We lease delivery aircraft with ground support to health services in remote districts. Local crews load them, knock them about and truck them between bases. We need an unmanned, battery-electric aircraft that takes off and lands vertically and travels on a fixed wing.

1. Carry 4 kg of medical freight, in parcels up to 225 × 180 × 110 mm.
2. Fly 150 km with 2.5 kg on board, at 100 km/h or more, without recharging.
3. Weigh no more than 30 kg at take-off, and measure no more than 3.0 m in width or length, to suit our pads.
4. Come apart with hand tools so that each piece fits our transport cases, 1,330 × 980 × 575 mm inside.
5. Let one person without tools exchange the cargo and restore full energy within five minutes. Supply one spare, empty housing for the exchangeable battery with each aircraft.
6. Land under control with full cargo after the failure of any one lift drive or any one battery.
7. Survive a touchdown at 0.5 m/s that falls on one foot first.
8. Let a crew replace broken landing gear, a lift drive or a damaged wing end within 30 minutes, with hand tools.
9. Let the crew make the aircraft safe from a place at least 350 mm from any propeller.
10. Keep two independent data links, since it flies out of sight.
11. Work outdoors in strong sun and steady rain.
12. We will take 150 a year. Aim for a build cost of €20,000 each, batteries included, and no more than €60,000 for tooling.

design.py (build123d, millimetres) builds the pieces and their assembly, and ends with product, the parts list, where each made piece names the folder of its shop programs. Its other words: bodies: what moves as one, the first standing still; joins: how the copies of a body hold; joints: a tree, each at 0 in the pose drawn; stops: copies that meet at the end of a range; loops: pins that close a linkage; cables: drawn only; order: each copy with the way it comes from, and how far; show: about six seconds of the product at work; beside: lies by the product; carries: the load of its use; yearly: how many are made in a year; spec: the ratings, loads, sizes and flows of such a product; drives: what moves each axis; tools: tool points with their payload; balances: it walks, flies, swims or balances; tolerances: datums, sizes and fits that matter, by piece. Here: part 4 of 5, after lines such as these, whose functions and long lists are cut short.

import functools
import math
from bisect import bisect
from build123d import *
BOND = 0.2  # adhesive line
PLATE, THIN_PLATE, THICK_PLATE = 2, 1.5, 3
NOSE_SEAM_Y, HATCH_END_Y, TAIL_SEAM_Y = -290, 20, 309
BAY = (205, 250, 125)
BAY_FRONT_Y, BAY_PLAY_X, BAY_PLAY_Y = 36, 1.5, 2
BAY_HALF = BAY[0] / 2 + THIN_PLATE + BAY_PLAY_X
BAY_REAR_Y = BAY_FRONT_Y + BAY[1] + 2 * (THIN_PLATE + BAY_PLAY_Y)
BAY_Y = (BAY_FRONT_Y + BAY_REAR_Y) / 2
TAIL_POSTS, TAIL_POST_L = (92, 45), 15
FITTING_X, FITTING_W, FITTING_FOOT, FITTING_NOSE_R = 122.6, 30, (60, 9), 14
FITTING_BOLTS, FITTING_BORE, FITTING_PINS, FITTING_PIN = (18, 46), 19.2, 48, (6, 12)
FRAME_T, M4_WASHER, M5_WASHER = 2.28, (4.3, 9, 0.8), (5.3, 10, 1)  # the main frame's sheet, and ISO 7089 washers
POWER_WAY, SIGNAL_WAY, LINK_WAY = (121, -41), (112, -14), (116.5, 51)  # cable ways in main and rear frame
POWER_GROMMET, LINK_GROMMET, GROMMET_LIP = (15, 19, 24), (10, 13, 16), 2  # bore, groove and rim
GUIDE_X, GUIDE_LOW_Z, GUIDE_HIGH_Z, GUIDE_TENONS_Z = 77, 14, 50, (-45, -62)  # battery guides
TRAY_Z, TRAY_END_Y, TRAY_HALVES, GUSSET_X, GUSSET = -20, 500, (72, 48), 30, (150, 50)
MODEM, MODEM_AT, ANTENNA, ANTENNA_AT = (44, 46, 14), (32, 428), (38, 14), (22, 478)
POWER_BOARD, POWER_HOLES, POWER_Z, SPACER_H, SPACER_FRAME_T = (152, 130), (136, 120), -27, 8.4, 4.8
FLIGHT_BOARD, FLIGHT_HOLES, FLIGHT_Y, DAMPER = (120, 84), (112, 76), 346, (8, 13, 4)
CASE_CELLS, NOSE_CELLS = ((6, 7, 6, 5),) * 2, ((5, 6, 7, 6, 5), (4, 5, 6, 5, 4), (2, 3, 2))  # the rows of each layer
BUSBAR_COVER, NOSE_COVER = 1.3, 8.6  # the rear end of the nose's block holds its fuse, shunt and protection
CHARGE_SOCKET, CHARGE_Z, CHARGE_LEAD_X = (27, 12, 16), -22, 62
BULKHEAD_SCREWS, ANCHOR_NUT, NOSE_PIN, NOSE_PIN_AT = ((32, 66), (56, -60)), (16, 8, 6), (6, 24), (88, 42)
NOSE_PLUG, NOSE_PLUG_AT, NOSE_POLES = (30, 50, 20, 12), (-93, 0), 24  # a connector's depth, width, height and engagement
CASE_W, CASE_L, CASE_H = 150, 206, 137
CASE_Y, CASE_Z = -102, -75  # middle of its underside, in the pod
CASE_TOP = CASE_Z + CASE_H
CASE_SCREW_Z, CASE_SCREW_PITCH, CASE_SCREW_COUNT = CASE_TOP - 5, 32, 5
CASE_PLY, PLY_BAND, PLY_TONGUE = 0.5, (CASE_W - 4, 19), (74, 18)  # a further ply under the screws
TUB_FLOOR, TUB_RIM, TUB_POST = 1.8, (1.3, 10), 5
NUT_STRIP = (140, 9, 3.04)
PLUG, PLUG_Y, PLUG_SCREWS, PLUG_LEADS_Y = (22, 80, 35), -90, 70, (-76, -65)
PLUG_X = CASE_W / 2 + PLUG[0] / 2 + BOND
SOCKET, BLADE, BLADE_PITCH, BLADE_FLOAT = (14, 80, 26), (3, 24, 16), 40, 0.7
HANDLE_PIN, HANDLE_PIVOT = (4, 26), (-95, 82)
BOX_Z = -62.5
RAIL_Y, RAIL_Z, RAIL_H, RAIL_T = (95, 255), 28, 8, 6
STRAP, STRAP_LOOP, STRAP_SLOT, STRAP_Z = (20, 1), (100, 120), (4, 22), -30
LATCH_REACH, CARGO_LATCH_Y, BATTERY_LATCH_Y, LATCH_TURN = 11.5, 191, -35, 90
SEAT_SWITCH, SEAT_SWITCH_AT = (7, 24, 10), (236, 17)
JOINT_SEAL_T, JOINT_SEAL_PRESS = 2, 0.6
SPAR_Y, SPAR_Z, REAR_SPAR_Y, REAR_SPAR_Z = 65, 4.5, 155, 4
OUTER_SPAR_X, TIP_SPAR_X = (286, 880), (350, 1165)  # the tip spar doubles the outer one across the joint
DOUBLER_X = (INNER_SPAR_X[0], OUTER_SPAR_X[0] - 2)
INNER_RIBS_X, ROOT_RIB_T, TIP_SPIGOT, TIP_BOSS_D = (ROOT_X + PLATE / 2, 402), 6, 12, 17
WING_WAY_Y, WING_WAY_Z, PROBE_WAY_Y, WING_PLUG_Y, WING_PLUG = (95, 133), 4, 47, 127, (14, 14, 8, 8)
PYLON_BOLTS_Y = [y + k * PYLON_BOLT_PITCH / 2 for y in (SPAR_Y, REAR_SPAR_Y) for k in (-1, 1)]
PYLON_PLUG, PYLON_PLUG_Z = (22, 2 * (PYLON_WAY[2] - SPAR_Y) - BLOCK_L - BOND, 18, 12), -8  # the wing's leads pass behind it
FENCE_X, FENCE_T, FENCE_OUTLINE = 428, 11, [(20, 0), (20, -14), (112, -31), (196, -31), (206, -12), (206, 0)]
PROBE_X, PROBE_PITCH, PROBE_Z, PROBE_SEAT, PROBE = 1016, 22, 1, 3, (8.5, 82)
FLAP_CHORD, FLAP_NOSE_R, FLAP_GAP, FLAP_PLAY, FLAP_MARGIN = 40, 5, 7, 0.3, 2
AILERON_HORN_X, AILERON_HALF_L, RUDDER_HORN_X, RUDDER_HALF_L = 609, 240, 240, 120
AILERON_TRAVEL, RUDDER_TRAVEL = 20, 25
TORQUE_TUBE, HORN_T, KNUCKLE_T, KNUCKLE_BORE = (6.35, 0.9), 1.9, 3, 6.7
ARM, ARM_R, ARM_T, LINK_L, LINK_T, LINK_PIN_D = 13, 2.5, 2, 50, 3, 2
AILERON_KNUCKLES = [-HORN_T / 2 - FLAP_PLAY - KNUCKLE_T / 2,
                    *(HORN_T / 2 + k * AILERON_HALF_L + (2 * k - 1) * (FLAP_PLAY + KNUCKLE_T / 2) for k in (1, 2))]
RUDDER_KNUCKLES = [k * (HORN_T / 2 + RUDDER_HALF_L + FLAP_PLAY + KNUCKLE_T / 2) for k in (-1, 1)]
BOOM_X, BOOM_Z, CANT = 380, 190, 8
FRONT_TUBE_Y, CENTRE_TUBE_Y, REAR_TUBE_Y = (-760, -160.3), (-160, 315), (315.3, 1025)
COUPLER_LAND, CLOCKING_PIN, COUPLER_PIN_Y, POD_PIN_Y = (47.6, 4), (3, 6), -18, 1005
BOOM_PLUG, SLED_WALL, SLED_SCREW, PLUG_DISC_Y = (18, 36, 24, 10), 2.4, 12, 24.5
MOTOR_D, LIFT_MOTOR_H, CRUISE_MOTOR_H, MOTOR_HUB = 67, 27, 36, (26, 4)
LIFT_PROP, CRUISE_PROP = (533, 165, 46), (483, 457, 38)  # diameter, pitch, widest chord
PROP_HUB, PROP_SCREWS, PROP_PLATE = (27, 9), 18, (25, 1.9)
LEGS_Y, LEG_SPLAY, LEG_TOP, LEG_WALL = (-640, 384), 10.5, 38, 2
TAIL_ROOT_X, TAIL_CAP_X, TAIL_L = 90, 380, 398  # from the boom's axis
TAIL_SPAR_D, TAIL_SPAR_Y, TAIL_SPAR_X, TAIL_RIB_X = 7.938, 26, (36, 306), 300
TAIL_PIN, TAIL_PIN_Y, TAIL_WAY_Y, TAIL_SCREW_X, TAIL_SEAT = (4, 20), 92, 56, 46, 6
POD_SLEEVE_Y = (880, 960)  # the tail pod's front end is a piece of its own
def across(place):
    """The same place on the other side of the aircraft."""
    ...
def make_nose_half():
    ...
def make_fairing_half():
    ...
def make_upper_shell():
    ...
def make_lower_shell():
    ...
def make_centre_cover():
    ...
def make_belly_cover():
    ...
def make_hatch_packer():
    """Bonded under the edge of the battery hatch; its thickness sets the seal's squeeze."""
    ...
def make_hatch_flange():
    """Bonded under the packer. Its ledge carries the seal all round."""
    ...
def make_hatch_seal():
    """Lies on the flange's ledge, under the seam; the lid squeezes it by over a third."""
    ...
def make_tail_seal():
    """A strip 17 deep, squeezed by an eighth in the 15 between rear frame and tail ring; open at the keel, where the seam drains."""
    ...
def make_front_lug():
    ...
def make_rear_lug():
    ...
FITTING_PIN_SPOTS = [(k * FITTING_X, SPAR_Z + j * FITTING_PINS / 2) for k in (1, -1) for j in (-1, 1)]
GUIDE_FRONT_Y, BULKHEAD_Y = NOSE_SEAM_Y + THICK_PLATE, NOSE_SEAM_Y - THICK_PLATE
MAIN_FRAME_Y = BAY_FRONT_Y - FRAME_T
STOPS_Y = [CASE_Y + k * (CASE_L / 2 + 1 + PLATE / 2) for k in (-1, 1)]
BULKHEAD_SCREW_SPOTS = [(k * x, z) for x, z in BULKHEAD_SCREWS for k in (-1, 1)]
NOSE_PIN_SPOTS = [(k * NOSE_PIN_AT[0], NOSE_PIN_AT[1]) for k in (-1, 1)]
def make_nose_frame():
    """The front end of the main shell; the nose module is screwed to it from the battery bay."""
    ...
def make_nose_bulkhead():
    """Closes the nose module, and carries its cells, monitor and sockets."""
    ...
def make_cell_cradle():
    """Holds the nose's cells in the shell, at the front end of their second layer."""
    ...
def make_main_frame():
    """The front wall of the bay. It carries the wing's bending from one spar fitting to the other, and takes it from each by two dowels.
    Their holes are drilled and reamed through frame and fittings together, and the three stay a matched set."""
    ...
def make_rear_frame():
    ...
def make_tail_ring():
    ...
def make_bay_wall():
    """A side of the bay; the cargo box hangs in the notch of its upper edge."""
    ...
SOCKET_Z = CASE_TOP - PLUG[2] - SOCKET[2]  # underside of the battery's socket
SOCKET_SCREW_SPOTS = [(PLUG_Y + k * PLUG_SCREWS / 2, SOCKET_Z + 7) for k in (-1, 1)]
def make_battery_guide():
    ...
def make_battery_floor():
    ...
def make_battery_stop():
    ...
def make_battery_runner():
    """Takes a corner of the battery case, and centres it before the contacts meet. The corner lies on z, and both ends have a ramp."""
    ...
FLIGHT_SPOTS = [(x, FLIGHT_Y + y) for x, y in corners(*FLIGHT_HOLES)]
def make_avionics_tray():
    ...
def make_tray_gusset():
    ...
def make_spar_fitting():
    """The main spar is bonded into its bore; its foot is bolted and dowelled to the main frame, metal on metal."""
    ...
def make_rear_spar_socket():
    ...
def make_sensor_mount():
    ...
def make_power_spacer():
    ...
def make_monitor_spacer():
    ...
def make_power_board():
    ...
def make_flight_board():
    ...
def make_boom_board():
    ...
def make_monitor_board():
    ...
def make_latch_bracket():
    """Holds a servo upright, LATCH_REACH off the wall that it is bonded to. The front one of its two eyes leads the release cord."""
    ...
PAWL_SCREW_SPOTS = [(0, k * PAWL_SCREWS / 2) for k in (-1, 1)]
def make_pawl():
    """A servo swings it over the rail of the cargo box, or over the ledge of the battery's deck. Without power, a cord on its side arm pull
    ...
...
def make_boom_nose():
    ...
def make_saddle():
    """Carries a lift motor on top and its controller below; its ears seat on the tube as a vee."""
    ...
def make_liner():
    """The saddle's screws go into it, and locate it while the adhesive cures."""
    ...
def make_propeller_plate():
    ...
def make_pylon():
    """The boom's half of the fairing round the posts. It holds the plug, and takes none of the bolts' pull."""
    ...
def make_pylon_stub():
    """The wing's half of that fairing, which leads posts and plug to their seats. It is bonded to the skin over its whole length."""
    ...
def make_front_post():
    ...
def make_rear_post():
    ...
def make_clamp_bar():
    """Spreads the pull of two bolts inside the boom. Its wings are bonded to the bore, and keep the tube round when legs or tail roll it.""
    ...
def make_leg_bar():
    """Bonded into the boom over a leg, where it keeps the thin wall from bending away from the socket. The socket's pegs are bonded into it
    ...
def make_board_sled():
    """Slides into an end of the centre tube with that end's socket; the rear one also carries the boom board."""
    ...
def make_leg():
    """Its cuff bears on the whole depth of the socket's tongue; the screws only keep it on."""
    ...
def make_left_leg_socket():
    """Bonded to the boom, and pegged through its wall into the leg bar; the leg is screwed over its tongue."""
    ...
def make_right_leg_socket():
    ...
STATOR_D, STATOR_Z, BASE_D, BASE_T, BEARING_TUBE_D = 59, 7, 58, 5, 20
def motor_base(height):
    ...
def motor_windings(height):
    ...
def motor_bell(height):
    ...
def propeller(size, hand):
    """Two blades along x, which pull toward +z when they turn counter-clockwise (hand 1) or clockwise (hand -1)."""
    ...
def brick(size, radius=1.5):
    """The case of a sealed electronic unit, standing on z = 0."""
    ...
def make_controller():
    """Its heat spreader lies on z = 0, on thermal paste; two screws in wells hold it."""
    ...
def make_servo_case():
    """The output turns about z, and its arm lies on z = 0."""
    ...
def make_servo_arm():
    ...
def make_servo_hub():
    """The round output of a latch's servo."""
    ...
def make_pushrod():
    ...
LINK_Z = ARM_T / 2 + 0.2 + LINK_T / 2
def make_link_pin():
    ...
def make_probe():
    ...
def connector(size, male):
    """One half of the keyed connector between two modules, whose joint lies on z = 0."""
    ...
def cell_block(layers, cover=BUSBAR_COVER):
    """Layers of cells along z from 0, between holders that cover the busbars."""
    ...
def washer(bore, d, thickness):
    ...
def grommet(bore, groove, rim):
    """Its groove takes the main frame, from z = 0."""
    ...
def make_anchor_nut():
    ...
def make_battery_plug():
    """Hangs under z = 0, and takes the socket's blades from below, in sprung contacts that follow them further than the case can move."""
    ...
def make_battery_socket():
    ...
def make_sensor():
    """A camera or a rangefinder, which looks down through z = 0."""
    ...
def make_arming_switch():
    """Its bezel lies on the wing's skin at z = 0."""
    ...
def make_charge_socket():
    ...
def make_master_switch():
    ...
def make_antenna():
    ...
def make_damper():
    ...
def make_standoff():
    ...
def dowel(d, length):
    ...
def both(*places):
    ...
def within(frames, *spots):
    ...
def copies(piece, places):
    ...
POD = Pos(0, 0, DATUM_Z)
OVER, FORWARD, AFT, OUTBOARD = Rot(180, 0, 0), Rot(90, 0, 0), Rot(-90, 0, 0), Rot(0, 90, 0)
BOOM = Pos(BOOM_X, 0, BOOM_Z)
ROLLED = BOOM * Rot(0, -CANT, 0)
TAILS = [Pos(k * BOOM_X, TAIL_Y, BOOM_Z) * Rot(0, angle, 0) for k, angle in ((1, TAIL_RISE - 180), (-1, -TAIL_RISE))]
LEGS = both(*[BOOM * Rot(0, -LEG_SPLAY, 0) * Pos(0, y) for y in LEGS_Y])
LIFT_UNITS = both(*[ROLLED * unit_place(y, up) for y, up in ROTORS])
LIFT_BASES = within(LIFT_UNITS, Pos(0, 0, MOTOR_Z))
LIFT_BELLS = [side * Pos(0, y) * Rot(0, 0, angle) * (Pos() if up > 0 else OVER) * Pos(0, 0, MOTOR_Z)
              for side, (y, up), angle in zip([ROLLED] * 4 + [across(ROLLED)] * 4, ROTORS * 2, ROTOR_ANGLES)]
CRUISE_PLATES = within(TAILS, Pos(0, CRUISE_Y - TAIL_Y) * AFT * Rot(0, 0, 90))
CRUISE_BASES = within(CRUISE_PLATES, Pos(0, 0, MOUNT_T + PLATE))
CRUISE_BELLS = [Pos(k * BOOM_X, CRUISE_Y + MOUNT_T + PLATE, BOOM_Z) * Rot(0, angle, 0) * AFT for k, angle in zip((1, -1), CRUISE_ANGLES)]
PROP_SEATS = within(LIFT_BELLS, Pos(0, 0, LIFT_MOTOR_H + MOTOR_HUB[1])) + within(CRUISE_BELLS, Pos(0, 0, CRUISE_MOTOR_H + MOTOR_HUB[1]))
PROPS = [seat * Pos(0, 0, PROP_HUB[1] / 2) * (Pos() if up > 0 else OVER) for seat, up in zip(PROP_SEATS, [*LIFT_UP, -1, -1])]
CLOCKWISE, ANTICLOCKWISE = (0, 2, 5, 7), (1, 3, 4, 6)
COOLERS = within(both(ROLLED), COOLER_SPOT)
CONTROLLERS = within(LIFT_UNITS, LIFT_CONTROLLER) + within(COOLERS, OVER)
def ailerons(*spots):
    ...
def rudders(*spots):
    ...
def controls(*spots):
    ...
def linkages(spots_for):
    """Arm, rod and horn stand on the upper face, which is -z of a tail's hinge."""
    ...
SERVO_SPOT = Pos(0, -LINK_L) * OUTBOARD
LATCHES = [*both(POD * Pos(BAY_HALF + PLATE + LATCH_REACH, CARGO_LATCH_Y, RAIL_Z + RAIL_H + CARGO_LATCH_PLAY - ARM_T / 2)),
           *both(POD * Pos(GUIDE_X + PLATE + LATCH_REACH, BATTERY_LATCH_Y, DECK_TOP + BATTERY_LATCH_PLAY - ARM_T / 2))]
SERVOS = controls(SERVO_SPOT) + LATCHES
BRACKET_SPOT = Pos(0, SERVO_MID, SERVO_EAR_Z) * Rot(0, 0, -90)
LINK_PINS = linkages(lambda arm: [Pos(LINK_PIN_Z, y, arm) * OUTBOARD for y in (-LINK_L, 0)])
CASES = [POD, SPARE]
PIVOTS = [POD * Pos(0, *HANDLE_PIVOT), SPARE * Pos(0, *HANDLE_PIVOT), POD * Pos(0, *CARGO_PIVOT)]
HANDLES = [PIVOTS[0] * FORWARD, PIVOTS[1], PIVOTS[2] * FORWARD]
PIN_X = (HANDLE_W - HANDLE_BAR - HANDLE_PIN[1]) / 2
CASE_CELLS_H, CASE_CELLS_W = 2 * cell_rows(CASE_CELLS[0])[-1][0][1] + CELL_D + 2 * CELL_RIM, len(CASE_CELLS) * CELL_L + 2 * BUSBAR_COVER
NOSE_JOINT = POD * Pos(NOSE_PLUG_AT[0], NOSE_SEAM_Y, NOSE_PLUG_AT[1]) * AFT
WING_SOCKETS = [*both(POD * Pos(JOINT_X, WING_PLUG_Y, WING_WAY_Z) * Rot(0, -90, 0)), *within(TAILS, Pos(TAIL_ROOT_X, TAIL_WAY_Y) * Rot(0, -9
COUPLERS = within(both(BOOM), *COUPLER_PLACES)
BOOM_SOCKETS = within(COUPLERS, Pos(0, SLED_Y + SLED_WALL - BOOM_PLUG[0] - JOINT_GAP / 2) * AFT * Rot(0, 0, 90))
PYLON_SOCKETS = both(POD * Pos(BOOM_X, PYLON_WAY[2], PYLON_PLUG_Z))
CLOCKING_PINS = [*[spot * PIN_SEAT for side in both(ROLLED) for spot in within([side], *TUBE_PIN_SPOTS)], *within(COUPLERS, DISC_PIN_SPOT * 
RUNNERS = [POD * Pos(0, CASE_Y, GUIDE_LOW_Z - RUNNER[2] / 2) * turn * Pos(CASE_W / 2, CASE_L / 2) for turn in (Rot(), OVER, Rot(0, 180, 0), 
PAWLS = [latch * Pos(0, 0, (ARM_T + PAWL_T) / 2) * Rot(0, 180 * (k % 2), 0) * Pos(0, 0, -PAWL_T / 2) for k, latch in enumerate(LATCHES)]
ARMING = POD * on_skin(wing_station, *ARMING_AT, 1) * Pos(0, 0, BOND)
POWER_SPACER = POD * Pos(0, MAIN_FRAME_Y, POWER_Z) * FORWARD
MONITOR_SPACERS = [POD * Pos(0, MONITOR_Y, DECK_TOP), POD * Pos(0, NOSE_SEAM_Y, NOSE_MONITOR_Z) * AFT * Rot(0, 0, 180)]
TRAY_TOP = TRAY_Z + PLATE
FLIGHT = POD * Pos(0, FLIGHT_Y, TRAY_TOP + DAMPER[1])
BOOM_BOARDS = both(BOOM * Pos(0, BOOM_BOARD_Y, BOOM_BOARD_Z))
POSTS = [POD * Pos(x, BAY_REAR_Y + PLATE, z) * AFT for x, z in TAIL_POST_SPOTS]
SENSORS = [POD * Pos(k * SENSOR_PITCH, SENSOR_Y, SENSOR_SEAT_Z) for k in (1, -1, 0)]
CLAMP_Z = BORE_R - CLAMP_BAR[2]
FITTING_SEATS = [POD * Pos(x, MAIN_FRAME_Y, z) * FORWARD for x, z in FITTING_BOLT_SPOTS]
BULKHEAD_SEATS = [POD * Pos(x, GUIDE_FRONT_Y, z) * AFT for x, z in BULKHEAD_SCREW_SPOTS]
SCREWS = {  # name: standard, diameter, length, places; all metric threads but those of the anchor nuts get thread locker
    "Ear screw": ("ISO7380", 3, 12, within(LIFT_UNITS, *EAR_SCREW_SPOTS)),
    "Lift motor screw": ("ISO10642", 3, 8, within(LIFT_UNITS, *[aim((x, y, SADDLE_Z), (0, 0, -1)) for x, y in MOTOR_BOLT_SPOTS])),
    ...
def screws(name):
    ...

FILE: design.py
if __name__ == "__main__":
    assembly = Compound(children=[
        POD * make_main_frame(),  # Main frame-1
        POD * make_rear_frame(),  # Rear frame-1
        POD * make_nose_frame(),  # Nose frame-1
        NOSE_JOINT * connector(NOSE_PLUG, True),  # Nose plug-1
        POD * make_tail_ring(),  # Tail ring-1
        *copies(make_bay_wall(), both(POD * Pos(BAY_HALF + PLATE / 2, 0))),  # Bay wall
        *copies(make_battery_guide(), both(POD * Pos(GUIDE_X + PLATE / 2, 0))),  # Battery guide
        POD * Pos(0, 0, CASE_Z) * make_battery_floor(),  # Battery floor-1
        *copies(make_battery_stop(), [POD * Pos(0, y, CASE_Z) for y in STOPS_Y]),  # Battery stop
        *copies(make_battery_runner(), RUNNERS),  # Battery runner
        POD * Pos(PLUG_X, PLUG_Y, SOCKET_Z) * make_battery_socket(),  # Battery socket-1
        *copies(make_spar_fitting(), both(POD * Pos(FITTING_X, SPAR_Y, SPAR_Z))),  # Spar fitting
        *copies(dowel(*FITTING_PIN), [POD * Pos(x, BAY_FRONT_Y + FITTING_FOOT[1], z) * FORWARD for x, z in FITTING_PIN_SPOTS]),  # Fitting pin
        *copies(washer(*M4_WASHER), FITTING_SEATS),  # Fitting washer
        *copies(grommet(*POWER_GROMMET), both(POD * Pos(POWER_WAY[0], MAIN_FRAME_Y, POWER_WAY[1]) * AFT)),  # Power grommet
        *copies(grommet(*LINK_GROMMET), both(POD * Pos(LINK_WAY[0], MAIN_FRAME_Y, LINK_WAY[1]) * AFT)),  # Link grommet
        *copies(make_rear_spar_socket(), both(POD * Pos(BAY_HALF + PLATE, REAR_SPAR_Y, REAR_SPAR_Z) * OUTBOARD * Rot(0, 0, 90))),  # Rear spar socket
        *copies(make_latch_bracket(), [place for latch in LATCHES[::2] for place in both(latch * BRACKET_SPOT)]),  # Latch bracket
        *copies(make_servo_hub(), LATCHES),  # Servo hub
        *copies(make_pawl(), PAWLS),  # Pawl
        POD * Pos(-BAY_HALF - PLATE - SEAT_SWITCH[0] / 2, *SEAT_SWITCH_AT) * brick(SEAT_SWITCH),  # Seat switch-1
        POWER_SPACER * make_power_spacer(),  # Power spacer-1
        POWER_SPACER * Pos(0, 0, SPACER_H) * make_power_board(),  # Power board-1
        POD * Pos(0, 0, TRAY_Z) * make_avionics_tray(),  # Avionics tray-1
        *copies(make_tray_gusset(), both(POD * Pos(GUSSET_X, BAY_REAR_Y + PLATE, TRAY_Z))),  # Tray gusset
        *copies(make_damper(), [POD * Pos(x, y, TRAY_TOP) for x, y in FLIGHT_SPOTS]),  # Damper
        FLIGHT * make_flight_board(),  # Flight board-1
        POD * Pos(*MODEM_AT, TRAY_TOP) * brick(MODEM, 3),  # Satellite modem-1
        across(POD * Pos(*MODEM_AT, TRAY_TOP)) * brick(MODEM, 3),  # Mission computer-1
        *copies(make_antenna(), both(POD * Pos(*ANTENNA_AT, TRAY_TOP))),  # Navigation receiver
        *copies(make_standoff(), POSTS),  # Tail post
        POD * make_sensor_mount(),  # Sensor mount-1
        SENSORS[0] * make_sensor(),  # Camera-1
        SENSORS[1] * make_sensor(),  # Rangefinder-1
        SENSORS[2] * make_master_switch(),  # Master switch-1
        POD * make_front_lug(),  # Front lug-1
        POD * make_rear_lug(),  # Rear lug-1
        POD * make_lower_shell(),  # Lower shell-1
        POD * make_upper_shell(),  # Upper shell-1
        *copies(make_fairing_half(), [POD, POD * Rot(0, 180, 0)]),  # Fairing half
        POD * make_centre_cover(),  # Centre cover-1
        POD * make_belly_cover(),  # Belly cover-1
        POD * make_hatch_packer(),  # Hatch packer-1
        POD * make_hatch_flange(),  # Hatch flange-1
        POD * make_hatch_seal(),  # Hatch seal-1
        POD * make_tail_seal(),  # Tail seal-1

        POD * make_nose_bulkhead(),  # Nose bulkhead-1
        *copies(make_anchor_nut(), [POD * Pos(x, BULKHEAD_Y, z) * FORWARD for x, z in BULKHEAD_SCREW_SPOTS]),  # Anchor nut
        *copies(washer(*M5_WASHER), BULKHEAD_SEATS),  # Bulkhead washer
        *copies(dowel(*NOSE_PIN), [POD * Pos(x, BULKHEAD_Y - 3, z) * AFT for x, z in NOSE_PIN_SPOTS]),  # Nose pin
        NOSE_JOINT * OVER * connector(NOSE_PLUG, False),  # Nose socket-1
        POD * Pos(0, NOSE_SEAM_Y, CHARGE_Z) * AFT * make_charge_socket(),  # Charge socket-1
        POD * Pos(0, BULKHEAD_Y) * FORWARD * cell_block(NOSE_CELLS, NOSE_COVER),  # Nose cell block-1
        POD * make_cell_cradle(),  # Cell cradle-1
        *copies(make_nose_half(), [POD, POD * Rot(0, 180, 0)]),  # Nose half

        *copies(make_case_tub(), within(CASES, Pos(0, CASE_Y, CASE_Z))),  # Case tub
        *copies(make_case_side(), within(CASES, *both(Pos((CASE_W - THIN_PLATE) / 2, CASE_Y, CASE_Z)))),  # Case side
        *copies(make_case_end(), within(CASES, *[Pos(0, CASE_Y + k * (CASE_L - THIN_PLATE) / 2, CASE_Z) for k in (-1, 1)])),  # Case end
        *copies(make_case_ply(), within(CASES, *[Pos(0, CASE_Y + k * (CASE_L + CASE_PLY) / 2, CASE_TOP) for k in (-1, 1)])),  # Case ply
        POD * Pos(-CASE_CELLS_W / 2, CASE_Y, CASE_Z + TUB_FLOOR + CASE_CELLS_H / 2) * OUTBOARD * Rot(0, 0, 90) * cell_block(CASE_CELLS),  # Cell block-1
        *copies(make_case_deck(), within(CASES, Pos(0, 0, CASE_TOP))),  # Case deck
        *copies(make_battery_plug(), within(CASES, Pos(PLUG_X, PLUG_Y, CASE_TOP))),  # Battery plug
        *copies(make_monitor_spacer(), MONITOR_SPACERS),  # Monitor spacer
        *copies(make_monitor_board(), within(MONITOR_SPACERS, Pos(0, 0, SPACER_H))),  # Monitor board
        *copies(make_front_panel(), within(CASES, Pos(0, RIBS_Y[0]))),  # Front panel
        *copies(make_rear_panel(), within(CASES, Pos(0, RIBS_Y[1]))),  # Rear panel
        *copies(make_lid_frame(), within(CASES, Pos(0, RIBS_Y[1] + THIN_PLATE / 2))),  # Lid frame
        *copies(make_nut_strip(), within(CASES, *[Pos(0, y - k * (THIN_PLATE + NUT_STRIP[2]) / 2, CASE_SCREW_Z) for k, y in zip((-1, 1), RIBS_Y)])),  # Nut strip
        *copies(make_battery_lid(), CASES),  # Battery lid
        *copies(make_battery_well(), CASES),  # Battery well
        *copies(make_handle_face(), HANDLES),  # Handle face
        *copies(make_handle_back(), HANDLES),  # Handle back
        *copies(dowel(*HANDLE_PIN), within(PIVOTS, *both(Pos(PIN_X, 0) * OUTBOARD))),  # Handle pin

        POD * Pos(0, BAY_Y, BOX_Z) * make_box_floor(),  # Box floor-1
        *copies(make_box_side(), both(POD * Pos((BAY[0] + THIN_PLATE) / 2, BAY_Y))),  # Box side
        *copies(make_box_end(), [POD * Pos(0, BAY_Y + k * (BAY[1] + THIN_PLATE) / 2) for k in (-1, 1)]),  # Box end
        *copies(make_box_rail(), both(POD * Pos(BAY[0] / 2 + THIN_PLATE + RAIL_T / 2, sum(RAIL_Y) / 2, RAIL_Z))),  # Box rail

        POD * Pos(0, BAY_Y - BAY[1] / 2 - THIN_PLATE - STRAP[1], STRAP_Z) * make_cargo_strap(),  # Cargo strap-1
        POD * make_cargo_lid(),  # Cargo lid-1
        POD * Pos(0, LID_RIBS_Y[0]) * make_front_cargo_rib(),  # Front cargo rib-1
        POD * Pos(0, LID_RIBS_Y[1]) * make_rear_cargo_rib(),  # Rear cargo rib-1
        POD * make_cargo_well(),  # Cargo well-1

        POD * make_left_root_collar(),  # Left root collar-1
        POD * make_right_root_collar(),  # Right root collar-1
        *copies(make_inner_spar(), [POD * Pos(0, SPAR_Y, SPAR_Z) * Rot(0, 0, turn) for turn in (0, 180)]),  # Inner spar
        *copies(make_spar_doubler(), both(POD * Pos(sum(DOUBLER_X) / 2, SPAR_Y, SPAR_Z))),  # Spar doubler
        *copies(make_spar_sleeve(), both(POD * Pos(sum(INNER_CORE_X) / 2, SPAR_Y, SPAR_Z))),  # Spar sleeve
        *copies(make_rear_spar(), [POD * Pos(0, REAR_SPAR_Y, REAR_SPAR_Z) * Rot(0, 0, turn) for turn in (0, 180)]),  # Rear spar
        *copies(make_inner_rib(), both(*[POD * Pos(x, 0) for x in INNER_RIBS_X])),  # Inner rib
        *copies(make_front_block(), both(POD * Pos(BOOM_X, 0))),  # Front block
        *copies(make_rear_block(), both(POD * Pos(BOOM_X, 0))),  # Rear block
        *copies(make_joint_rib(), both(POD * Pos(JOINT_RIB_X - PLATE / 2, 0))),  # Joint rib
        *copies(make_joint_seal(), both(POD * Pos(JOINT_RIB_X + JOINT_SEAL_T / 2, 0))),  # Joint seal
        *copies(connector(WING_PLUG, False), WING_SOCKETS),  # Wing socket
        *copies(connector(PYLON_PLUG, False), PYLON_SOCKETS),  # Pylon socket
        *copies(make_inner_lower_core(), both(POD * Pos(sum(INNER_CORE_X) / 2, 0))),  # Inner lower core
        *copies(make_inner_upper_core(), both(POD * Pos(sum(INNER_CORE_X) / 2, 0))),  # Inner upper core
        POD * make_left_inner_lower_skin(),  # Left inner lower skin-1
        POD * make_right_inner_lower_skin(),  # Right inner lower skin-1
        *copies(make_inner_upper_skin(), both(POD * Pos(sum(INNER_SKIN_X) / 2, 0))),  # Inner upper skin
        *copies(make_joint_fence(), both(POD * Pos(FENCE_X, 0))),  # Joint fence
        *copies(make_pylon_stub(), both(BOOM)),  # Pylon stub
        *copies(make_outer_spar(), [POD * Pos(0, SPAR_Y, SPAR_Z) * Rot(0, 0, turn) for turn in (0, 180)]),  # Outer spar
        *copies(make_tip_spar(), both(POD * Pos(sum(TIP_SPAR_X) / 2, SPAR_Y, SPAR_Z))),  # Tip spar
        *copies(make_panel_root_rib(), both(POD * Pos(OUTER_SKIN_X[0] + ROOT_RIB_T / 2, 0))),  # Panel root rib
        POD * make_left_outer_lower_core(),  # Left outer lower core-1
        POD * make_right_outer_lower_core(),  # Right outer lower core-1
        POD * make_left_outer_upper_core(),  # Left outer upper core-1
        POD * make_right_outer_upper_core(),  # Right outer upper core-1
        *copies(make_tip_rib(), both(POD * Pos(TIP_RIB_X, 0))),  # Tip rib
        *copies(make_wing_pin(), [POD * Pos(0, REAR_SPAR_Y, REAR_SPAR_Z) * Rot(0, 0, turn) * Pos(WING_PIN_X, 0) for turn in (0, 180)]),  # Wing pin
        *copies(connector(WING_PLUG, True), within(WING_SOCKETS, OVER)),  # Wing plug
        POD * make_left_outer_lower_skin(),  # Left outer lower skin-1
        POD * make_right_outer_lower_skin(),  # Right outer lower skin-1
        POD * make_left_outer_upper_skin(),  # Left outer upper skin-1
        POD * make_right_outer_upper_skin(),  # Right outer upper skin-1
        POD * make_left_wing_tip(),  # Left wing tip-1
        POD * make_right_wing_tip(),  # Right wing tip-1
        *copies(make_probe_block(), both(POD * Pos(PROBE_X, 0))),  # Probe block
        *copies(make_probe(), both(*[POD * Pos(PROBE_X + k * PROBE_PITCH / 2, PROBE_STATION[0] + PROBE_SEAT, PROBE_Z) * FORWARD for k in (-1, 1)])),  # Air data probe
        ARMING * make_arming_switch(),  # Arming switch-1

        *copies(make_aileron_strip(), ailerons(Pos(0, STRIP_Y) * Rot(0, 0, -90))),  # Aileron strip
        *copies(make_rudder_strip(), rudders(Pos(0, STRIP_Y) * Rot(0, 0, -90))),  # Rudder strip
        *copies(make_knuckle(), ailerons(*[Pos(u, 0) for u in AILERON_KNUCKLES]) + rudders(*[Pos(u, 0) for u in RUDDER_KNUCKLES])),  # Knuckle
        *copies(make_aileron_tube(), ailerons(Pos(sum(torque_ends(AILERON_KNUCKLES)) / 2, 0))),  # Aileron tube
        *copies(make_rudder_tube(), rudders(Pos())),  # Rudder tube
        *copies(make_aileron_half(), ailerons(*[Pos(u - FLAP_PLAY - (KNUCKLE_T + AILERON_HALF_L) / 2, 0) for u in AILERON_KNUCKLES[1:]])),  # Aileron half
        *copies(make_ruddervator_half(), rudders(*[Pos(k * (HORN_T + RUDDER_HALF_L) / 2, 0) for k in (-1, 1)])),  # Ruddervator half
        *copies(make_horn(), linkages(lambda arm: [Rot(0, 0 if arm > 0 else 180, 0)])),  # Horn
        *copies(make_aileron_servo_rib(), ailerons(Pos(SERVO_RIB_X, 0))),  # Aileron servo rib
        *copies(make_rudder_servo_rib(), rudders(Pos(SERVO_RIB_X, 0))),  # Rudder servo rib
        *copies(make_servo_case(), SERVOS),  # Servo case
        *copies(make_servo_arm(), linkages(lambda arm: [SERVO_SPOT * Rot(0, 0, math.copysign(90, arm))])),  # Servo arm
        *copies(make_pushrod(), linkages(lambda arm: [Pos(LINK_Z, -LINK_L / 2, arm) * OUTBOARD])),  # Pushrod
        *copies(make_link_pin(), LINK_PINS),  # Link pin
        POD * make_left_aileron_frame(),  # Left aileron frame-1
        POD * make_right_aileron_frame(),  # Right aileron frame-1
        POD * make_left_aileron_cover(),  # Left aileron cover-1
        POD * make_right_aileron_cover(),  # Right aileron cover-1
        *copies(make_tail_frame(), TAILS),  # Tail frame
        TAILS[0] * make_left_tail_cover(),  # Left tail cover-1
        TAILS[1] * make_right_tail_cover(),  # Right tail cover-1

        *copies(make_pylon(), both(BOOM)),  # Pylon
        *copies(make_front_post(), both(*[BOOM * Pos(0, y) for y in PYLON_BOLTS_Y[:2]])),  # Front post
        *copies(make_rear_post(), both(*[BOOM * Pos(0, y) for y in PYLON_BOLTS_Y[2:]])),  # Rear post
        *copies(connector(PYLON_PLUG, True), within(PYLON_SOCKETS, OVER)),  # Pylon plug
        *copies(make_centre_tube(), both(BOOM)),  # Centre tube
        *copies(make_clamp_bar(), both(*[BOOM * Pos(0, y, CLAMP_Z) for y in (SPAR_Y, REAR_SPAR_Y)])),  # Clamp bar
        *copies(make_board_sled(), within(COUPLERS, Pos(0, SLED_Y))),  # Board sled
        *copies(connector(BOOM_PLUG, False), BOOM_SOCKETS),  # Boom socket
        *copies(make_boom_board(), BOOM_BOARDS),  # Boom board
        *copies(make_coupler(), COUPLERS),  # Coupler
        *copies(make_plug_disc(), within(COUPLERS, Pos(0, PLUG_DISC_Y))),  # Plug disc
        *copies(dowel(*CLOCKING_PIN), CLOCKING_PINS),  # Clocking pin
        *copies(connector(BOOM_PLUG, True), within(BOOM_SOCKETS, OVER)),  # Boom plug
        *copies(make_front_tube(), both(ROLLED)),  # Front tube
        *copies(make_rear_tube(), both(ROLLED)),  # Rear tube
        *copies(make_boom_nose(), both(ROLLED * Pos(0, FRONT_TUBE_Y[0]))),  # Boom nose
        *copies(make_left_leg_socket(), LEGS[:2]),  # Left leg socket
        *copies(make_right_leg_socket(), LEGS[2:]),  # Right leg socket
        *copies(make_leg(), LEGS),  # Leg
        *copies(make_leg_bar(), both(*[ROLLED * Pos(0, y, BOND / 2 - CLAMP_Z) * OVER for y in LEGS_Y])),  # Leg bar
        *copies(make_liner(), LIFT_UNITS),  # Liner
        *copies(make_saddle(), LIFT_UNITS),  # Saddle
        *copies(make_controller(), CONTROLLERS[:8]),  # Motor controller
        *copies(make_controller(), CONTROLLERS[8:]),  # Cruise controller
        *copies(make_cooler(), COOLERS),  # Cooler
        *copies(motor_base(LIFT_MOTOR_H), LIFT_BASES),  # Lift motor base
        *copies(motor_windings(LIFT_MOTOR_H), LIFT_BASES),  # Lift motor windings
        *copies(motor_bell(LIFT_MOTOR_H), LIFT_BELLS),  # Lift motor bell
        *copies(propeller(LIFT_PROP, -1), [PROPS[k] for k in CLOCKWISE]),  # Clockwise lift propeller
        *copies(propeller(LIFT_PROP, 1), [PROPS[k] for k in ANTICLOCKWISE]),  # Anticlockwise lift propeller
        *copies(make_propeller_plate(), within(PROP_SEATS, Pos(0, 0, PROP_HUB[1]))),  # Propeller plate
        *copies(make_pod_sleeve(), both(BOOM * Pos(0, POD_SLEEVE_Y[0]))),  # Pod sleeve
        *copies(make_tail_pod(), TAILS),  # Tail pod
        *copies(make_cruise_plate(), CRUISE_PLATES),  # Cruise plate
        *copies(make_heat_shield(), within(CRUISE_PLATES, Pos(0, 0, MOUNT_T))),  # Heat shield
        *copies(motor_base(CRUISE_MOTOR_H), CRUISE_BASES),  # Cruise motor base
        *copies(motor_windings(CRUISE_MOTOR_H), CRUISE_BASES),  # Cruise motor windings
        *copies(motor_bell(CRUISE_MOTOR_H), CRUISE_BELLS),  # Cruise motor bell
        PROPS[8] * propeller(CRUISE_PROP, -1),  # Left cruise propeller-1
        PROPS[9] * propeller(CRUISE_PROP, 1),  # Right cruise propeller-1

        *copies(make_tail_spar(), within(TAILS, Pos(0, TAIL_SPAR_Y))),  # Tail spar
        *copies(make_tail_root_rib(), within(TAILS, Pos(TAIL_SKIN_X[0] + ROOT_RIB_T / 2, 0))),  # Tail root rib
        *copies(make_tail_rib(), within(TAILS, Pos(TAIL_RIB_X, 0))),  # Tail rib
        *copies(dowel(*TAIL_PIN), within(TAILS, Pos(TAIL_ROOT_X - TAIL_PIN[1] + 8, TAIL_PIN_Y) * OUTBOARD)),  # Tail pin
        TAILS[0] * make_left_tail_lower_skin(),  # Left tail lower skin-1
        TAILS[0] * make_left_tail_upper_skin(),  # Left tail upper skin-1
        TAILS[1] * make_right_tail_lower_skin(),  # Right tail lower skin-1
        TAILS[1] * make_right_tail_upper_skin(),  # Right tail upper skin-1
        *copies(make_tail_cap(), TAILS),  # Tail cap

        *screws("Ear screw"),  # Ear screw
        *screws("Lift motor screw"),  # Lift motor screw
        *screws("Cruise motor screw"),  # Cruise motor screw
        *screws("Cruise plate screw"),  # Cruise plate screw
        *screws("Cooler screw"),  # Cooler screw
        *screws("Propeller screw"),  # Propeller screw
        *screws("Nose screw"),  # Nose screw
        *screws("Coupler screw"),  # Coupler screw
        *screws("Leg screw"),  # Leg screw
        *screws("Boom bolt"),  # Boom bolt
        *screws("Lock screw"),  # Lock screw
        *screws("Controller screw"),  # Controller screw
        *screws("Cover screw"),  # Cover screw
        *screws("Tail screw"),  # Tail screw
        *screws("Servo screw"),  # Servo screw
        *screws("Latch screw"),  # Latch screw
        *screws("Pawl screw"),  # Pawl screw
        *screws("Bulkhead screw"),  # Bulkhead screw
        *screws("Sled screw"),  # Sled screw
        *screws("Fitting bolt"),  # Fitting bolt
        *screws("Post screw"),  # Post screw
        *screws("Belly screw"),  # Belly screw
        *screws("Socket screw"),  # Socket screw
        *screws("Sensor screw"),  # Sensor screw
        *screws("Board screw"),  # Board screw
        *screws("Damper screw"),  # Damper screw
        *screws("Case screw"),  # Case screw
        *screws("Plug screw"),  # Plug screw
        *screws("Well screw"),  # Well screw
        *screws("Handle screw"),  # Handle screw
    ])


# ---------------------------------------------------------------- pieces
def made(material, finish, *names):
    return {name: {"folder": name.lower().replace(" ", "_"), "material": material, "finish": finish} for name in names}


def bought(name, finish, grams, material="plastic", **more):
    return {"bought": name, "material": material, "finish": finish, "grams": grams, **more}


def tapped(*holes, d=3, pitch=0.5):
    return [{"male": False, "d": d, "pitch": pitch, "from": list(start), "to": list(end)} for start, end in holes]


def motor(use, name, height, grams):
    seat = height + MOTOR_HUB[1]
    return {f"{use} motor base": bought(name, "black anodised", grams[0], "aluminium 7075", threads=tapped(*[((x, y, 0), (x, y, BASE_T + 1)) for x, y in MOTOR_BOLT_SPOTS])),
            f"{use} motor windings": bought(name, "copper", grams[1], "copper on silicon steel"),
            f"{use} motor bell": bought(name, "black anodised", grams[2], "aluminium and steel",
                                        threads=tapped(*[((k * PROP_SCREWS / 2, 0, seat), (k * PROP_SCREWS / 2, 0, seat - 6.5)) for k in (-1, 1)]))}


SILVER, WHITE, CARBON, ANODISED = "#c8cacf paint", "white paint", "#1d1b1b plastic", "silver anodised"
WING_SERVO = "sealed wing servo 10 mm, PWM, 7.4 V, steel gears, 1.1 N m"
BATTERY_CONNECTOR = "blade battery connector 60 V 250 A (400 A for 10 s), floating contacts, with signal contacts"
CONNECTORS = {  # use: name, grams of each half
    "Wing": ("sealed keyed panel connector IP67, 10 poles, 3 A", 4),  # the tails have the same
    "Pylon": ("sealed keyed floating blind-mate connector IP67, 2 poles 80 V 250 A and 8 signal contacts 3 A", 38),
    "Boom": ("keyed blind-mate panel connector, 6 poles 80 V 70 A and 12 signal contacts 3 A", 18),
    "Nose": ("keyed blind-mate panel connector, 2 poles 60 V 250 A (400 A for 10 s) and 4 signal contacts", 55)}
PIECES = {
    **made("PC", SILVER, "Lower shell", "Upper shell", "Nose half", "Fairing half", "Centre cover", "Belly cover", "Battery lid", "Cargo lid"),
    **made("PC", "#26272a plastic", "Hatch packer", "Hatch flange"),
    **made("PC", WHITE, "Inner upper skin", *[f"{side} {part} skin" for side in ("Left", "Right")
                                              for part in ("inner lower", "outer lower", "outer upper", "tail lower", "tail upper")]),
    **made("PC", WHITE, *[f"{side} {part} cover" for side in ("Left", "Right") for part in ("aileron", "tail")]),
    **made("foam", "#e9e6da plastic", *[f"{part} {half} core" for part in ("Inner", "Left outer", "Right outer") for half in ("lower", "upper")]),
    **made("foam", "black rubber", "Joint seal"),
    **made("phenolic laminate", CARBON, "Heat shield", "Rear frame", "Nose frame", "Nose bulkhead", "Plug disc", "Tail ring", "Bay wall", "Battery guide", "Battery floor", "Battery stop",
           "Avionics tray", "Tray gusset", "Case side", "Case end", "Case ply", "Case deck", "Box floor", "Box side", "Box end", "Box rail", "Inner rib", "Joint rib",
           "Panel root rib", "Tip rib", "Aileron strip", "Rudder strip", "Tail root rib", "Tail rib", "Aileron servo rib"),
    **made("phenolic laminate", "#b4b43c plastic", "Front panel", "Rear panel"),
    **made("phenolic laminate", "#eee6d0 plastic", "Lid frame"),
    **made("ASA", "white plastic", "Left wing tip", "Right wing tip", "Probe block", "Aileron half", "Ruddervator half", "Knuckle", "Tail cap", "Pylon stub"),
    **made("ASA", SILVER, "Left root collar", "Right root collar", "Tail pod", "Pod sleeve", "Joint fence"),
    **made("ASA", "#26272a plastic", "Boom nose", "Pylon", "Left leg socket", "Right leg socket", "Battery runner", "Board sled", "Rear spar socket", "Latch bracket",
           "Power spacer", "Monitor spacer", "Sensor mount", "Front lug", "Rear lug", "Case tub", "Battery well", "Cargo well", "Handle face", "Handle back",
           "Cell cradle", "Front cargo rib", "Rear cargo rib", "Rudder servo rib", "Left aileron frame", "Right aileron frame", "Tail frame"),
    **made("PA6-GF30", "#26272a plastic", "Leg"),
    **made("aluminium 6061-T6", ANODISED, "Front block", "Rear block", "Front post", "Rear post"),
    **made("aluminium 6061-T6", "black anodised", "Front tube", "Centre tube", "Rear tube", "Saddle", "Cruise plate", "Propeller plate", "Horn"),
    **made("aluminium 6061-T6", "aluminium", "Coupler", "Clamp bar", "Cooler", "Liner", "Nut strip", "Pawl", "Rear spar", "Aileron tube", "Rudder tube"),
    **made("aluminium 7075-T6", ANODISED, "Main frame", "Spar fitting", "Inner spar", "Spar doubler", "Spar sleeve", "Outer spar", "Tip spar", "Tail spar"),
    **made("stainless steel 303", "stainless steel", "Wing pin"),
    **made("FR4", "green", "Power board", "Flight board", "Boom board", "Monitor board"),
    **made("aluminium 6061-T6", "aluminium", "Leg bar"),
    **motor("Lift", "brushless outrunner motor 6015, 190 KV, 12S, 1750 W", LIFT_MOTOR_H, (36, 144, 85)),
    **motor("Cruise", "brushless outrunner motor 6024, 190 KV, 12S, 2000 W, with angle sensor and magnetic parking detent", CRUISE_MOTOR_H, (40, 230, 115)),
    "Motor controller": bought("brushless motor controller 80 V 60 A, CAN with PWM as fallback, potted, with keyed plugs", "#30343a plastic", 38),
    "Cruise controller": bought("brushless motor controller 80 V 80 A, CAN with PWM as fallback, with angle sensor input and propeller parking, potted, with keyed plugs", "#30343a plastic", 42),
    "Clockwise lift propeller": bought("carbon propeller 21 x 6.5 inch, clockwise", CARBON, 38, "carbon fibre"),
    "Anticlockwise lift propeller": bought("carbon propeller 21 x 6.5 inch, anticlockwise", CARBON, 38, "carbon fibre"),
    "Left cruise propeller": bought("carbon propeller 19 x 18 inch, clockwise", CARBON, 48, "carbon fibre"),
    "Right cruise propeller": bought("carbon propeller 19 x 18 inch, anticlockwise", CARBON, 48, "carbon fibre"),
    "Servo case": bought(WING_SERVO, "black anodised", 27, "aluminium"),
    "Servo arm": bought(WING_SERVO, "black anodised", 2, "aluminium"),
    "Servo hub": bought(WING_SERVO, "black anodised", 2, "aluminium", threads=tapped(*[((x, y, ARM_T / 2), (x, y, -ARM_T / 2)) for x, y in PAWL_SCREW_SPOTS], d=2, pitch=0.4)),
    "Pushrod": bought("pushrod with two eyes, 50 mm centres, bore 2", "black plastic", 1.5, "steel and nylon"),
    "Link pin": bought("round-head grooved pin ISO 8746 2 x 6", "stainless steel", 0.2, "stainless steel"),
    "Air data probe": bought("pitot-static probe with CAN sensor, 5 V", "black anodised", 11, "aluminium"),
    **{f"{use} {half}": bought(f"{name}, {half}", "black plastic", grams, "PBT") for use, (name, grams) in CONNECTORS.items() for half in ("socket", "plug")},
    **{name: bought(f"lithium-ion cell block 12S{count}P of 21700 power cells 5 Ah 60 A, 43.2 V {5 * count} Ah, {60 * count} A continuous and {90 * count} A for 10 s, "
                    "with 250 A fuse, shunt, protection, charge input and thermistors", "#3c7fb8 plastic", 860 * count + 40, "cells in PC-ABS holders")
       for name, count in (("Cell block", 4), ("Nose cell block", 5))},
    "Anchor nut": bought("self-locking anchor nut M5, for bonding", "stainless steel", 2.6, "stainless steel", threads=tapped(((0, 0, 0), (0, 0, ANCHOR_NUT[2])), d=5, pitch=0.8)),
    "Battery plug": bought(BATTERY_CONNECTOR + ", plug", "black plastic", 80, "PBT",
                           threads=tapped(*[((0, k * PLUG_SCREWS / 2, 0), (0, k * PLUG_SCREWS / 2, -8)) for k in (-1, 1)])),
    "Battery socket": bought(BATTERY_CONNECTOR + ", socket", "black plastic", 60, "PBT",
                             threads=tapped(*[((-SOCKET[0] / 2, y - PLUG_Y, z - SOCKET_Z), (SOCKET[0] / 2, y - PLUG_Y, z - SOCKET_Z)) for y, z in SOCKET_SCREW_SPOTS])),
    "Seat switch": bought("capacitive proximity switch 5 V, flat", "black plastic", 4),
    "Satellite modem": bought("satellite modem with patch antenna, 5 V 2 W", "aluminium", 45, "aluminium"),
    "Mission computer": bought("mission computer with cellular modem, 5 V 5 W", "aluminium", 50, "aluminium"),
    "Navigation receiver": bought("GNSS receiver with compass, CAN, 5 V", "black plastic", 24),
    "Camera": bought("landing camera with target tracker, CAN, 5 V", "black plastic", 16),
    "Rangefinder": bought("laser rangefinder, CAN, 5 V", "black plastic", 14),
    "Arming switch": bought("sealed latching push switch 14 mm, low profile, 2 changeover poles, gold contacts", "black plastic", 6),
    "Master switch": bought("sealed latching push switch 15 mm, 60 V 1 A", "red plastic", 10),
    "Charge socket": bought("keyed panel socket, 2 shrouded poles 60 V 30 A", "yellow plastic", 7),
    "Hatch seal": bought("self-adhesive extra-soft EPDM foam strip 9 x 3, 5 kPa when squeezed by a third, cut to length", "black rubber", 5, "foam"),
    "Cargo strap": bought("hook-and-loop strap 20 x 900", "black fabric", 14, "webbing"),
    **{name: bought(f"EPDM grommet, bore {bore}, for a hole of {groove}", "black rubber", grams, "rubber")
       for name, (bore, groove, _), grams in (("Power grommet", POWER_GROMMET, 1.5), ("Link grommet", LINK_GROMMET, 0.8))},
    **{name: {"bought": f"ISO7089 M{d}", "finish": "stainless steel"} for name, d in (("Fitting washer", 4), ("Bulkhead washer", 5))},
    "Tail seal": bought("self-adhesive EPDM sponge strip 6 x 20, cut to length", "black rubber", 12, "foam"),
    "Damper": bought("rubber-metal bobbin mount 8 x 13, M3 female both ends", "black rubber", 1.8, "steel and rubber",
                     threads=tapped(((0, 0, 0), (0, 0, DAMPER[2])), ((0, 0, DAMPER[1]), (0, 0, DAMPER[1] - DAMPER[2])))),
    "Tail post": bought("hexagon standoff M3 x 15, female-female, 5.5 across flats, aluminium", "aluminium", 0.8, "aluminium", threads=tapped(((0, 0, 0), (0, 0, TAIL_POST_L)))),
    **{name: {"bought": f"ISO2338 {d}x{length}", "finish": "stainless steel"}
       for name, (d, length) in (("Handle pin", HANDLE_PIN), ("Nose pin", NOSE_PIN), ("Clocking pin", CLOCKING_PIN), ("Tail pin", TAIL_PIN), ("Fitting pin", FITTING_PIN))},
    **{name: {"bought": f"{standard} {'' if standard == 'TAPPING' else 'M'}{d}x{length}",
              "finish": "stainless steel" if name in ("Case screw", "Handle screw") else "blackened stainless steel"} for name, (standard, d, length, _) in SCREWS.items()},
}


# ---------------------------------------------------------------- names of copies, counted from 0
def one(name, k=0):
    return f"{name}-{k + 1}"


def some(name, k=0, each=2):
    """The copies that belong to the k-th of several like units."""
    return [one(name, k * each + i) for i in range(each)]


def point(place, spot=(0, 0, 0)):
    return [round(v, 3) for v in (place * Pos(*spot)).position]


def way(place, local=(0, 0, 1)):
    return [round(v, 6) for v in (place * Pos(*local)).position - place.position]


SIDES = ("Left", "Right")
LEFT, RIGHT, FORE, BACK, UP, DOWN = (1, 0, 0), (-1, 0, 0), (0, -1, 0), (0, 1, 0), (0, 0, 1), (0, 0, -1)
OUT, IN = (LEFT, RIGHT), (RIGHT, LEFT)
ROTOR_NAMES = [f"lift rotor {k + 1}" for k in range(8)] + ["left pusher", "right pusher"]
CONTROL_NAMES = ["left aileron", "right aileron", "left ruddervator", "right ruddervator"]
LATCH_NAMES = ["left cargo latch", "right cargo latch", "left battery latch", "right battery latch"]
HANDLE_NAMES = ["battery handle", "spare handle", "cargo handle"]
HINGES, ARMS = controls(Pos()), [ARM] * 2 + [-ARM] * 2


def motor_part(part, k):
    return one(f"Lift motor {part}", k) if k < 8 else one(f"Cruise motor {part}", k - 8)


def prop_copy(k):
    if k >= 8:
        return one(f"{SIDES[k - 8]} cruise propeller")
    return one("Clockwise lift propeller", CLOCKWISE.index(k)) if k in CLOCKWISE else one("Anticlockwise lift propeller", ANTICLOCKWISE.index(k))


def servo_parts(k):
    return [one("Servo case", k), one("Servo arm", k) if k < 4 else one("Servo hub", k - 4)]


def control_parts(k):
    """Halves, torque tube, knuckles, strip and servo rib of a control surface."""
    if k < 2:
        return some("Aileron half", k), one("Aileron tube", k), some("Knuckle", k, 3), one("Aileron strip", k), one("Aileron servo rib", k)
    return some("Ruddervator half", k - 2), one("Rudder tube", k - 2), some("Knuckle", k + 1), one("Rudder strip", k - 2), one("Rudder servo rib", k - 2)


def servo_hatch(k):
    """Frame and cover of a control surface's servo."""
    side = SIDES[k % 2]
    return (one(f"{side} aileron frame"), one(f"{side} aileron cover")) if k < 2 else (one("Tail frame", k - 2), one(f"{side} tail cover"))


def cores(s, part):
    return [one(f"Inner {half} core", s) if part == "inner" else one(f"{SIDES[s]} outer {half} core") for half in ("lower", "upper")]


def case_copies(k):
    return [*[one(name, k) for name in ("Case tub", "Case deck", "Front panel", "Rear panel", "Lid frame", "Battery lid", "Battery well", "Battery plug")],
            *[copy for name in ("Case side", "Case end", "Case ply", "Plug screw", "Nut strip", "Handle pin") for copy in some(name, k)],
            *some("Case screw", k, 2 * CASE_SCREW_COUNT), *some("Well screw", k, 4)]


def handle_copies(k):
    return [one("Handle face", k), one("Handle back", k), *some("Handle screw", k, 4)]

# ---------------------------------------------------------------- what moves
BODIES = {
    "airframe": ["Main frame-1"],
    **{name: [motor_part("bell", k), prop_copy(k), one("Propeller plate", k), *some("Propeller screw", k)] for k, name in enumerate(ROTOR_NAMES)},
    **{f"{name} arm": [one("Servo arm", k), one("Link pin", 2 * k)] for k, name in enumerate(CONTROL_NAMES)},
    **{f"{name} rod": [one("Pushrod", k)] for k, name in enumerate(CONTROL_NAMES)},
    **{name: [*control_parts(k)[0], control_parts(k)[1], one("Horn", k), one("Link pin", 2 * k + 1)] for k, name in enumerate(CONTROL_NAMES)},
    **{name: [one("Servo hub", k), one("Pawl", k), *some("Pawl screw", k)] for k, name in enumerate(LATCH_NAMES)},
    "battery": [*case_copies(0), "Cell block-1", "Monitor spacer-1", "Monitor board-1", *some("Board screw", 3, 4)],
    "cargo box": ["Box floor-1", *some("Box side"), *some("Box end"), *some("Box rail"), "Cargo lid-1", "Front cargo rib-1", "Rear cargo rib-1",
                  "Cargo well-1", "Cargo strap-1", *some("Handle pin", 2)],
    **{name: handle_copies(k) for k, name in enumerate(HANDLE_NAMES)},
}


def hinge(name, moves, place, local=UP, on="airframe", **more):
    return {"name": name, "type": "hinge", "on": on, "moves": moves, "at": point(place), "axis": way(place, local), **more}


TRAVELS = [AILERON_TRAVEL] * 2 + [RUDDER_TRAVEL] * 2
LATCH_RANGES = [[0, LATCH_TURN], [-LATCH_TURN, 0]] * 2
JOINTS = [
    *[hinge(name, name, place) for name, place in zip(ROTOR_NAMES, LIFT_BASES + CRUISE_BASES)],
    *[joint for name, place, arm, travel in zip(CONTROL_NAMES, HINGES, ARMS, TRAVELS) for joint in (
        hinge(f"{name} servo", f"{name} arm", place * Pos(0, -LINK_L), LEFT, range=[-travel, travel]),
        hinge(f"{name} rod", f"{name} rod", place * Pos(0, -LINK_L, arm), LEFT, on=f"{name} arm"),
        hinge(name, name, place, LEFT))],
    *[hinge(name, name, place, range=limits) for name, place, limits in zip(LATCH_NAMES, LATCHES, LATCH_RANGES)],
    {"name": "battery", "type": "slide", "on": "airframe", "moves": "battery", "at": point(POD, (0, CASE_Y, CASE_Z)), "axis": UP, "range": [0, 190], "comes_out": True},
    {"name": "cargo box", "type": "slide", "on": "airframe", "moves": "cargo box", "at": point(POD, (0, BAY_Y, RAIL_Z)), "axis": UP, "range": [0, 180], "comes_out": True},
    *[hinge(name, name, PIVOTS[k], RIGHT, on=on, range=limits, holds_by=[one("Handle back", k), one("Handle pin", 2 * k)])
      for k, (name, on, limits) in enumerate(zip(HANDLE_NAMES, ("battery", "airframe", "cargo box"), ([0, 90], [-90, 0], [0, 90])))],
]
STOPS = [{"joint": "battery", "at": 0, "between": ["Case tub-1", "Battery floor-1"]}, {"joint": "cargo box", "at": 0, "between": ["Box rail-1", "Bay wall-1"]}]
LOOPS = [{"between": [f"{name} rod", name], "at": point(place, (0, 0, arm)), "axis": way(place, LEFT)} for name, place, arm in zip(CONTROL_NAMES, HINGES, ARMS)]
DRIVES = [
    *[{"joint": name, "by": [motor_part("windings", k), motor_part("bell", k)], "rated": 1.3 if k < 8 else 1.6, "peak": 2.4 if k < 8 else 2.8, "speed": 48000}
      for k, name in enumerate(ROTOR_NAMES)],
    *[{"joint": name, "by": servo_parts(k), "rated": 0.6, "peak": 1.1, "speed": 400}
      for k, name in enumerate([f"{name} servo" for name in CONTROL_NAMES] + LATCH_NAMES)],
]


# ---------------------------------------------------------------- joins
def glued(copy, *others):
    return [[copy, other, "glue"] for other in others]


def pod_joins():
    lower, upper = "Lower shell-1", "Upper shell-1"
    return [
        *glued("Main frame-1", *some("Bay wall"), *some("Battery guide"), "Power spacer-1", "Front lug-1", lower, upper, "Centre cover-1"),
        *[[pin, plate, "press"] for s in (0, 1) for pin in some("Fitting pin", s) for plate in ("Main frame-1", one("Spar fitting", s))],
        *glued("Rear frame-1", *some("Bay wall"), *some("Tray gusset"), "Avionics tray-1", "Rear lug-1", lower, upper, "Centre cover-1"),
        *glued("Battery floor-1", *some("Battery guide"), *some("Battery stop")),
        *[join for s in (0, 1) for join in glued(one("Battery guide", s), *some("Battery stop"), *some("Battery runner", s), one("Latch bracket", 2 + s), "Nose frame-1", lower)],
        *glued("Nose frame-1", "Nose plug-1", lower, upper), *glued("Rear frame-1", "Tail seal-1"),
        *glued("Hatch flange-1", "Hatch seal-1"), *glued("Hatch packer-1", "Hatch flange-1", upper, "Centre cover-1"),
        *glued("Tail ring-1", *some("Fairing half")), *glued(*some("Fairing half")),
        *glued(lower, upper, "Sensor mount-1"), *glued("Sensor mount-1", "Master switch-1"),
        *glued("Avionics tray-1", *some("Tray gusset"), *some("Navigation receiver"), "Satellite modem-1", "Mission computer-1"),
        *[join for s in (0, 1) for join in glued(*[one(name, s) for name in ("Bay wall", "Spar fitting", "Rear spar socket", "Latch bracket")])],
        *glued("Bay wall-2", "Seat switch-1")]


def nose_joins():
    return [*glued("Nose bulkhead-1", *some("Anchor nut", 0, 4), *some("Nose pin"), "Nose socket-1", "Charge socket-1", "Nose cell block-1", "Monitor spacer-2", *some("Nose half")),
            *glued("Cell cradle-1", "Nose cell block-1", *some("Nose half")), *glued(*some("Nose half"))]


def case_joins(k):
    deck, front, rear = (one(name, k) for name in ("Case deck", "Front panel", "Rear panel"))
    return [*glued(one("Case tub", k), *some("Case side", k), *some("Case end", k)), *glued(deck, front, rear),
            *[[end, ply, "glue"] for end, ply in zip(some("Case end", k), some("Case ply", k))],
            *glued(front, one("Nut strip", 2 * k)), *glued(rear, one("Nut strip", 2 * k + 1), one("Lid frame", k)),
            *glued(one("Battery lid", k), front, rear, one("Battery well", k)), *glued(one("Battery well", k), *some("Handle pin", k))]


def cargo_joins():
    ribs = ["Front cargo rib-1", "Rear cargo rib-1"]
    return [*glued("Box floor-1", *some("Box side"), *some("Box end")), *glued("Box side-1", "Box rail-1", *some("Box end")), *glued("Box side-2", "Box rail-2", *some("Box end")),
            *glued("Cargo lid-1", *ribs, "Cargo well-1"), *glued("Cargo well-1", *some("Handle pin", 2)), *[[rib, end, "snap"] for rib, end in zip(ribs, some("Box end"))],
            ["Cargo strap-1", "Box end-1", "linked"]]


def control_joins(k, skins):
    (halves, torque_tube, knuckles, strip, holder), (frame, cover) = control_parts(k), servo_hatch(k)
    return [*glued(torque_tube, *halves, one("Horn", k)), *glued(one("Horn", k), *halves[:1 if k < 2 else 2]),
            *glued(strip, *knuckles, *skins), *glued(frame, *skins), *glued(cover, holder), *glued(*skins),
            [one("Link pin", 2 * k), one("Servo arm", k), "press"], [one("Link pin", 2 * k + 1), one("Horn", k), "press"]]


def wing_joins(s):
    def my(name):
        return one(name, s)

    inner = [one(f"{SIDES[s]} inner lower skin"), my("Inner upper skin")]
    outer = [one(f"{SIDES[s]} outer {half} skin") for half in ("lower", "upper")]
    inner_ribs, collar, tip = [*some("Inner rib", s), my("Joint rib")], one(f"{SIDES[s]} root collar"), one(f"{SIDES[s]} wing tip")
    return [
        *glued(my("Inner spar"), my("Spar fitting"), my("Spar doubler"), my("Spar sleeve"), my("Front block"), *inner_ribs),
        *glued(my("Rear spar"), my("Rear spar socket"), my("Rear block"), *inner_ribs),
        *[join for sheet in inner for join in glued(sheet, *inner_ribs, my("Front block"), my("Rear block"))],
        *glued(inner[0], inner[1], my("Joint fence"), my("Pylon stub")), *glued(collar, inner_ribs[0]),
        *glued(my("Joint rib"), my("Wing socket"), my("Joint seal")), *glued(my("Pylon socket"), my("Front block"), my("Pylon stub")),
        *[join for part, sheets in (("inner", inner), ("outer", outer)) for half, sheet in zip(cores(s, part), sheets) for join in glued(half, sheet, my(f"{part.title()} spar"))],
        *glued(*cores(s, "inner")), *glued(*cores(s, "outer")),
        *glued(my("Outer spar"), my("Panel root rib"), my("Tip spar")), *glued(my("Tip spar"), *cores(s, "outer"), my("Tip rib"), tip),
        *[join for sheet in outer for join in glued(sheet, tip, *map(my, ("Panel root rib", "Tip rib", "Probe block")))],
        *glued(my("Panel root rib"), my("Wing pin"), my("Wing plug")), *glued(my("Probe block"), *some("Air data probe", s)), *control_joins(s, outer)]


def boom_joins(s):
    front, rear = one("Front tube", s), one("Rear tube", s)
    sockets, bars = some(f"{SIDES[s]} leg socket"), some("Leg bar", s)
    return [*glued(one("Centre tube", s), one("Pylon", s), *some("Clamp bar", s)), *glued(one("Pylon", s), one("Pylon plug", s), *some("Front post", s), *some("Rear post", s)),
            *[join for n in (2 * s, 2 * s + 1) for join in (*glued(one("Board sled", n), one("Boom socket", n)), *glued(one("Plug disc", n), one("Coupler", n), one("Boom plug", n)))],
            *glued(front, one("Coupler", 2 * s), *some("Liner", 2 * s), sockets[0], bars[0]), *glued(sockets[0], bars[0]), *glued(sockets[1], bars[1]),
            *glued(rear, one("Coupler", 2 * s + 1), *some("Liner", 2 * s + 1), sockets[1], bars[1], one("Pod sleeve", s), one("Tail pod", s)),
            *[join for n in (2 * s, 2 * s + 1) for join in glued(one("Coupler", n), one("Clocking pin", n), one("Clocking pin", 4 + n))],
            *glued(one("Tail pod", s), one("Wing socket", 2 + s), one("Clocking pin", 8 + s))]


def tail_joins(s):
    skins, ribs = [one(f"{SIDES[s]} tail {half} skin") for half in ("upper", "lower")], [one("Tail root rib", s), one("Tail rib", s)]
    return [*glued(one("Tail spar", s), *ribs), *glued(ribs[0], one("Tail pin", s), one("Wing plug", 2 + s)),
            *[join for sheet in skins for join in glued(sheet, *ribs, one("Tail cap", s))], *control_joins(2 + s, skins)]


JOINS = [*pod_joins(), *nose_joins(), *case_joins(0), *case_joins(1), *glued("Case tub-1", "Cell block-1"), *glued("Case deck-1", "Monitor spacer-1"), *cargo_joins(),
         *glued("Left outer upper skin-1", "Arming switch-1"),
         *[join for s in (0, 1) for join in (*wing_joins(s), *boom_joins(s), *tail_joins(s))]]


# ---------------------------------------------------------------- order of assembly
def put(what, side=None, travel=30):
    return {"put": [what] if isinstance(what, str) else list(what), **({"from": list(side), "travel": travel} if side else {})}


def unit(name, steps, side=None, travel=30):
    """Built aside, then put in as one."""
    return [{"group": name, "steps": steps}, put(f"@{name}", side, travel)]


def screwed(name, k=0, each=None, travel=None):
    """Each screw along its own axis; those that point the same way in one step."""
    _, _, length, places = SCREWS[name]
    each, steps = each or len(places), {}
    for i in range(k * each, (k + 1) * each):
        steps.setdefault(tuple(way(places[i])), []).append(one(name, i))
    return [put(names, side, travel or length + 3) for side, names in steps.items()]


def servo_steps(k, below):
    """The servo goes onto its cover, and both into the closed wing or tail."""
    parts = [put(control_parts(k)[4]), put(servo_parts(k), way(SERVOS[k]), 40), *screwed("Servo screw", k, 2), put(servo_hatch(k)[1], below)]
    return [*unit(f"{CONTROL_NAMES[k]} servo", parts, below, 40), *screwed("Cover screw", k, 4)]


def controller_steps(k):
    return [put(one("Motor controller", k) if k < 8 else one("Cruise controller", k - 8), way(CONTROLLERS[k])), *screwed("Controller screw", k, 2, 20)]


def pin_step(k):
    return put(one("Clocking pin", k), way(CLOCKING_PINS[k]), 10)


def latch_steps(k):
    return unit(LATCH_NAMES[k], [put(one("Latch bracket", k)), put(servo_parts(4 + k), UP, 40), *screwed("Latch screw", k, 2), put(one("Pawl", k), UP), *screwed("Pawl screw", k, 2)], OUT[k % 2])


def motor_steps(k, place):
    return [put([motor_part(part, k) for part in ("base", "windings", "bell")], way(place))]
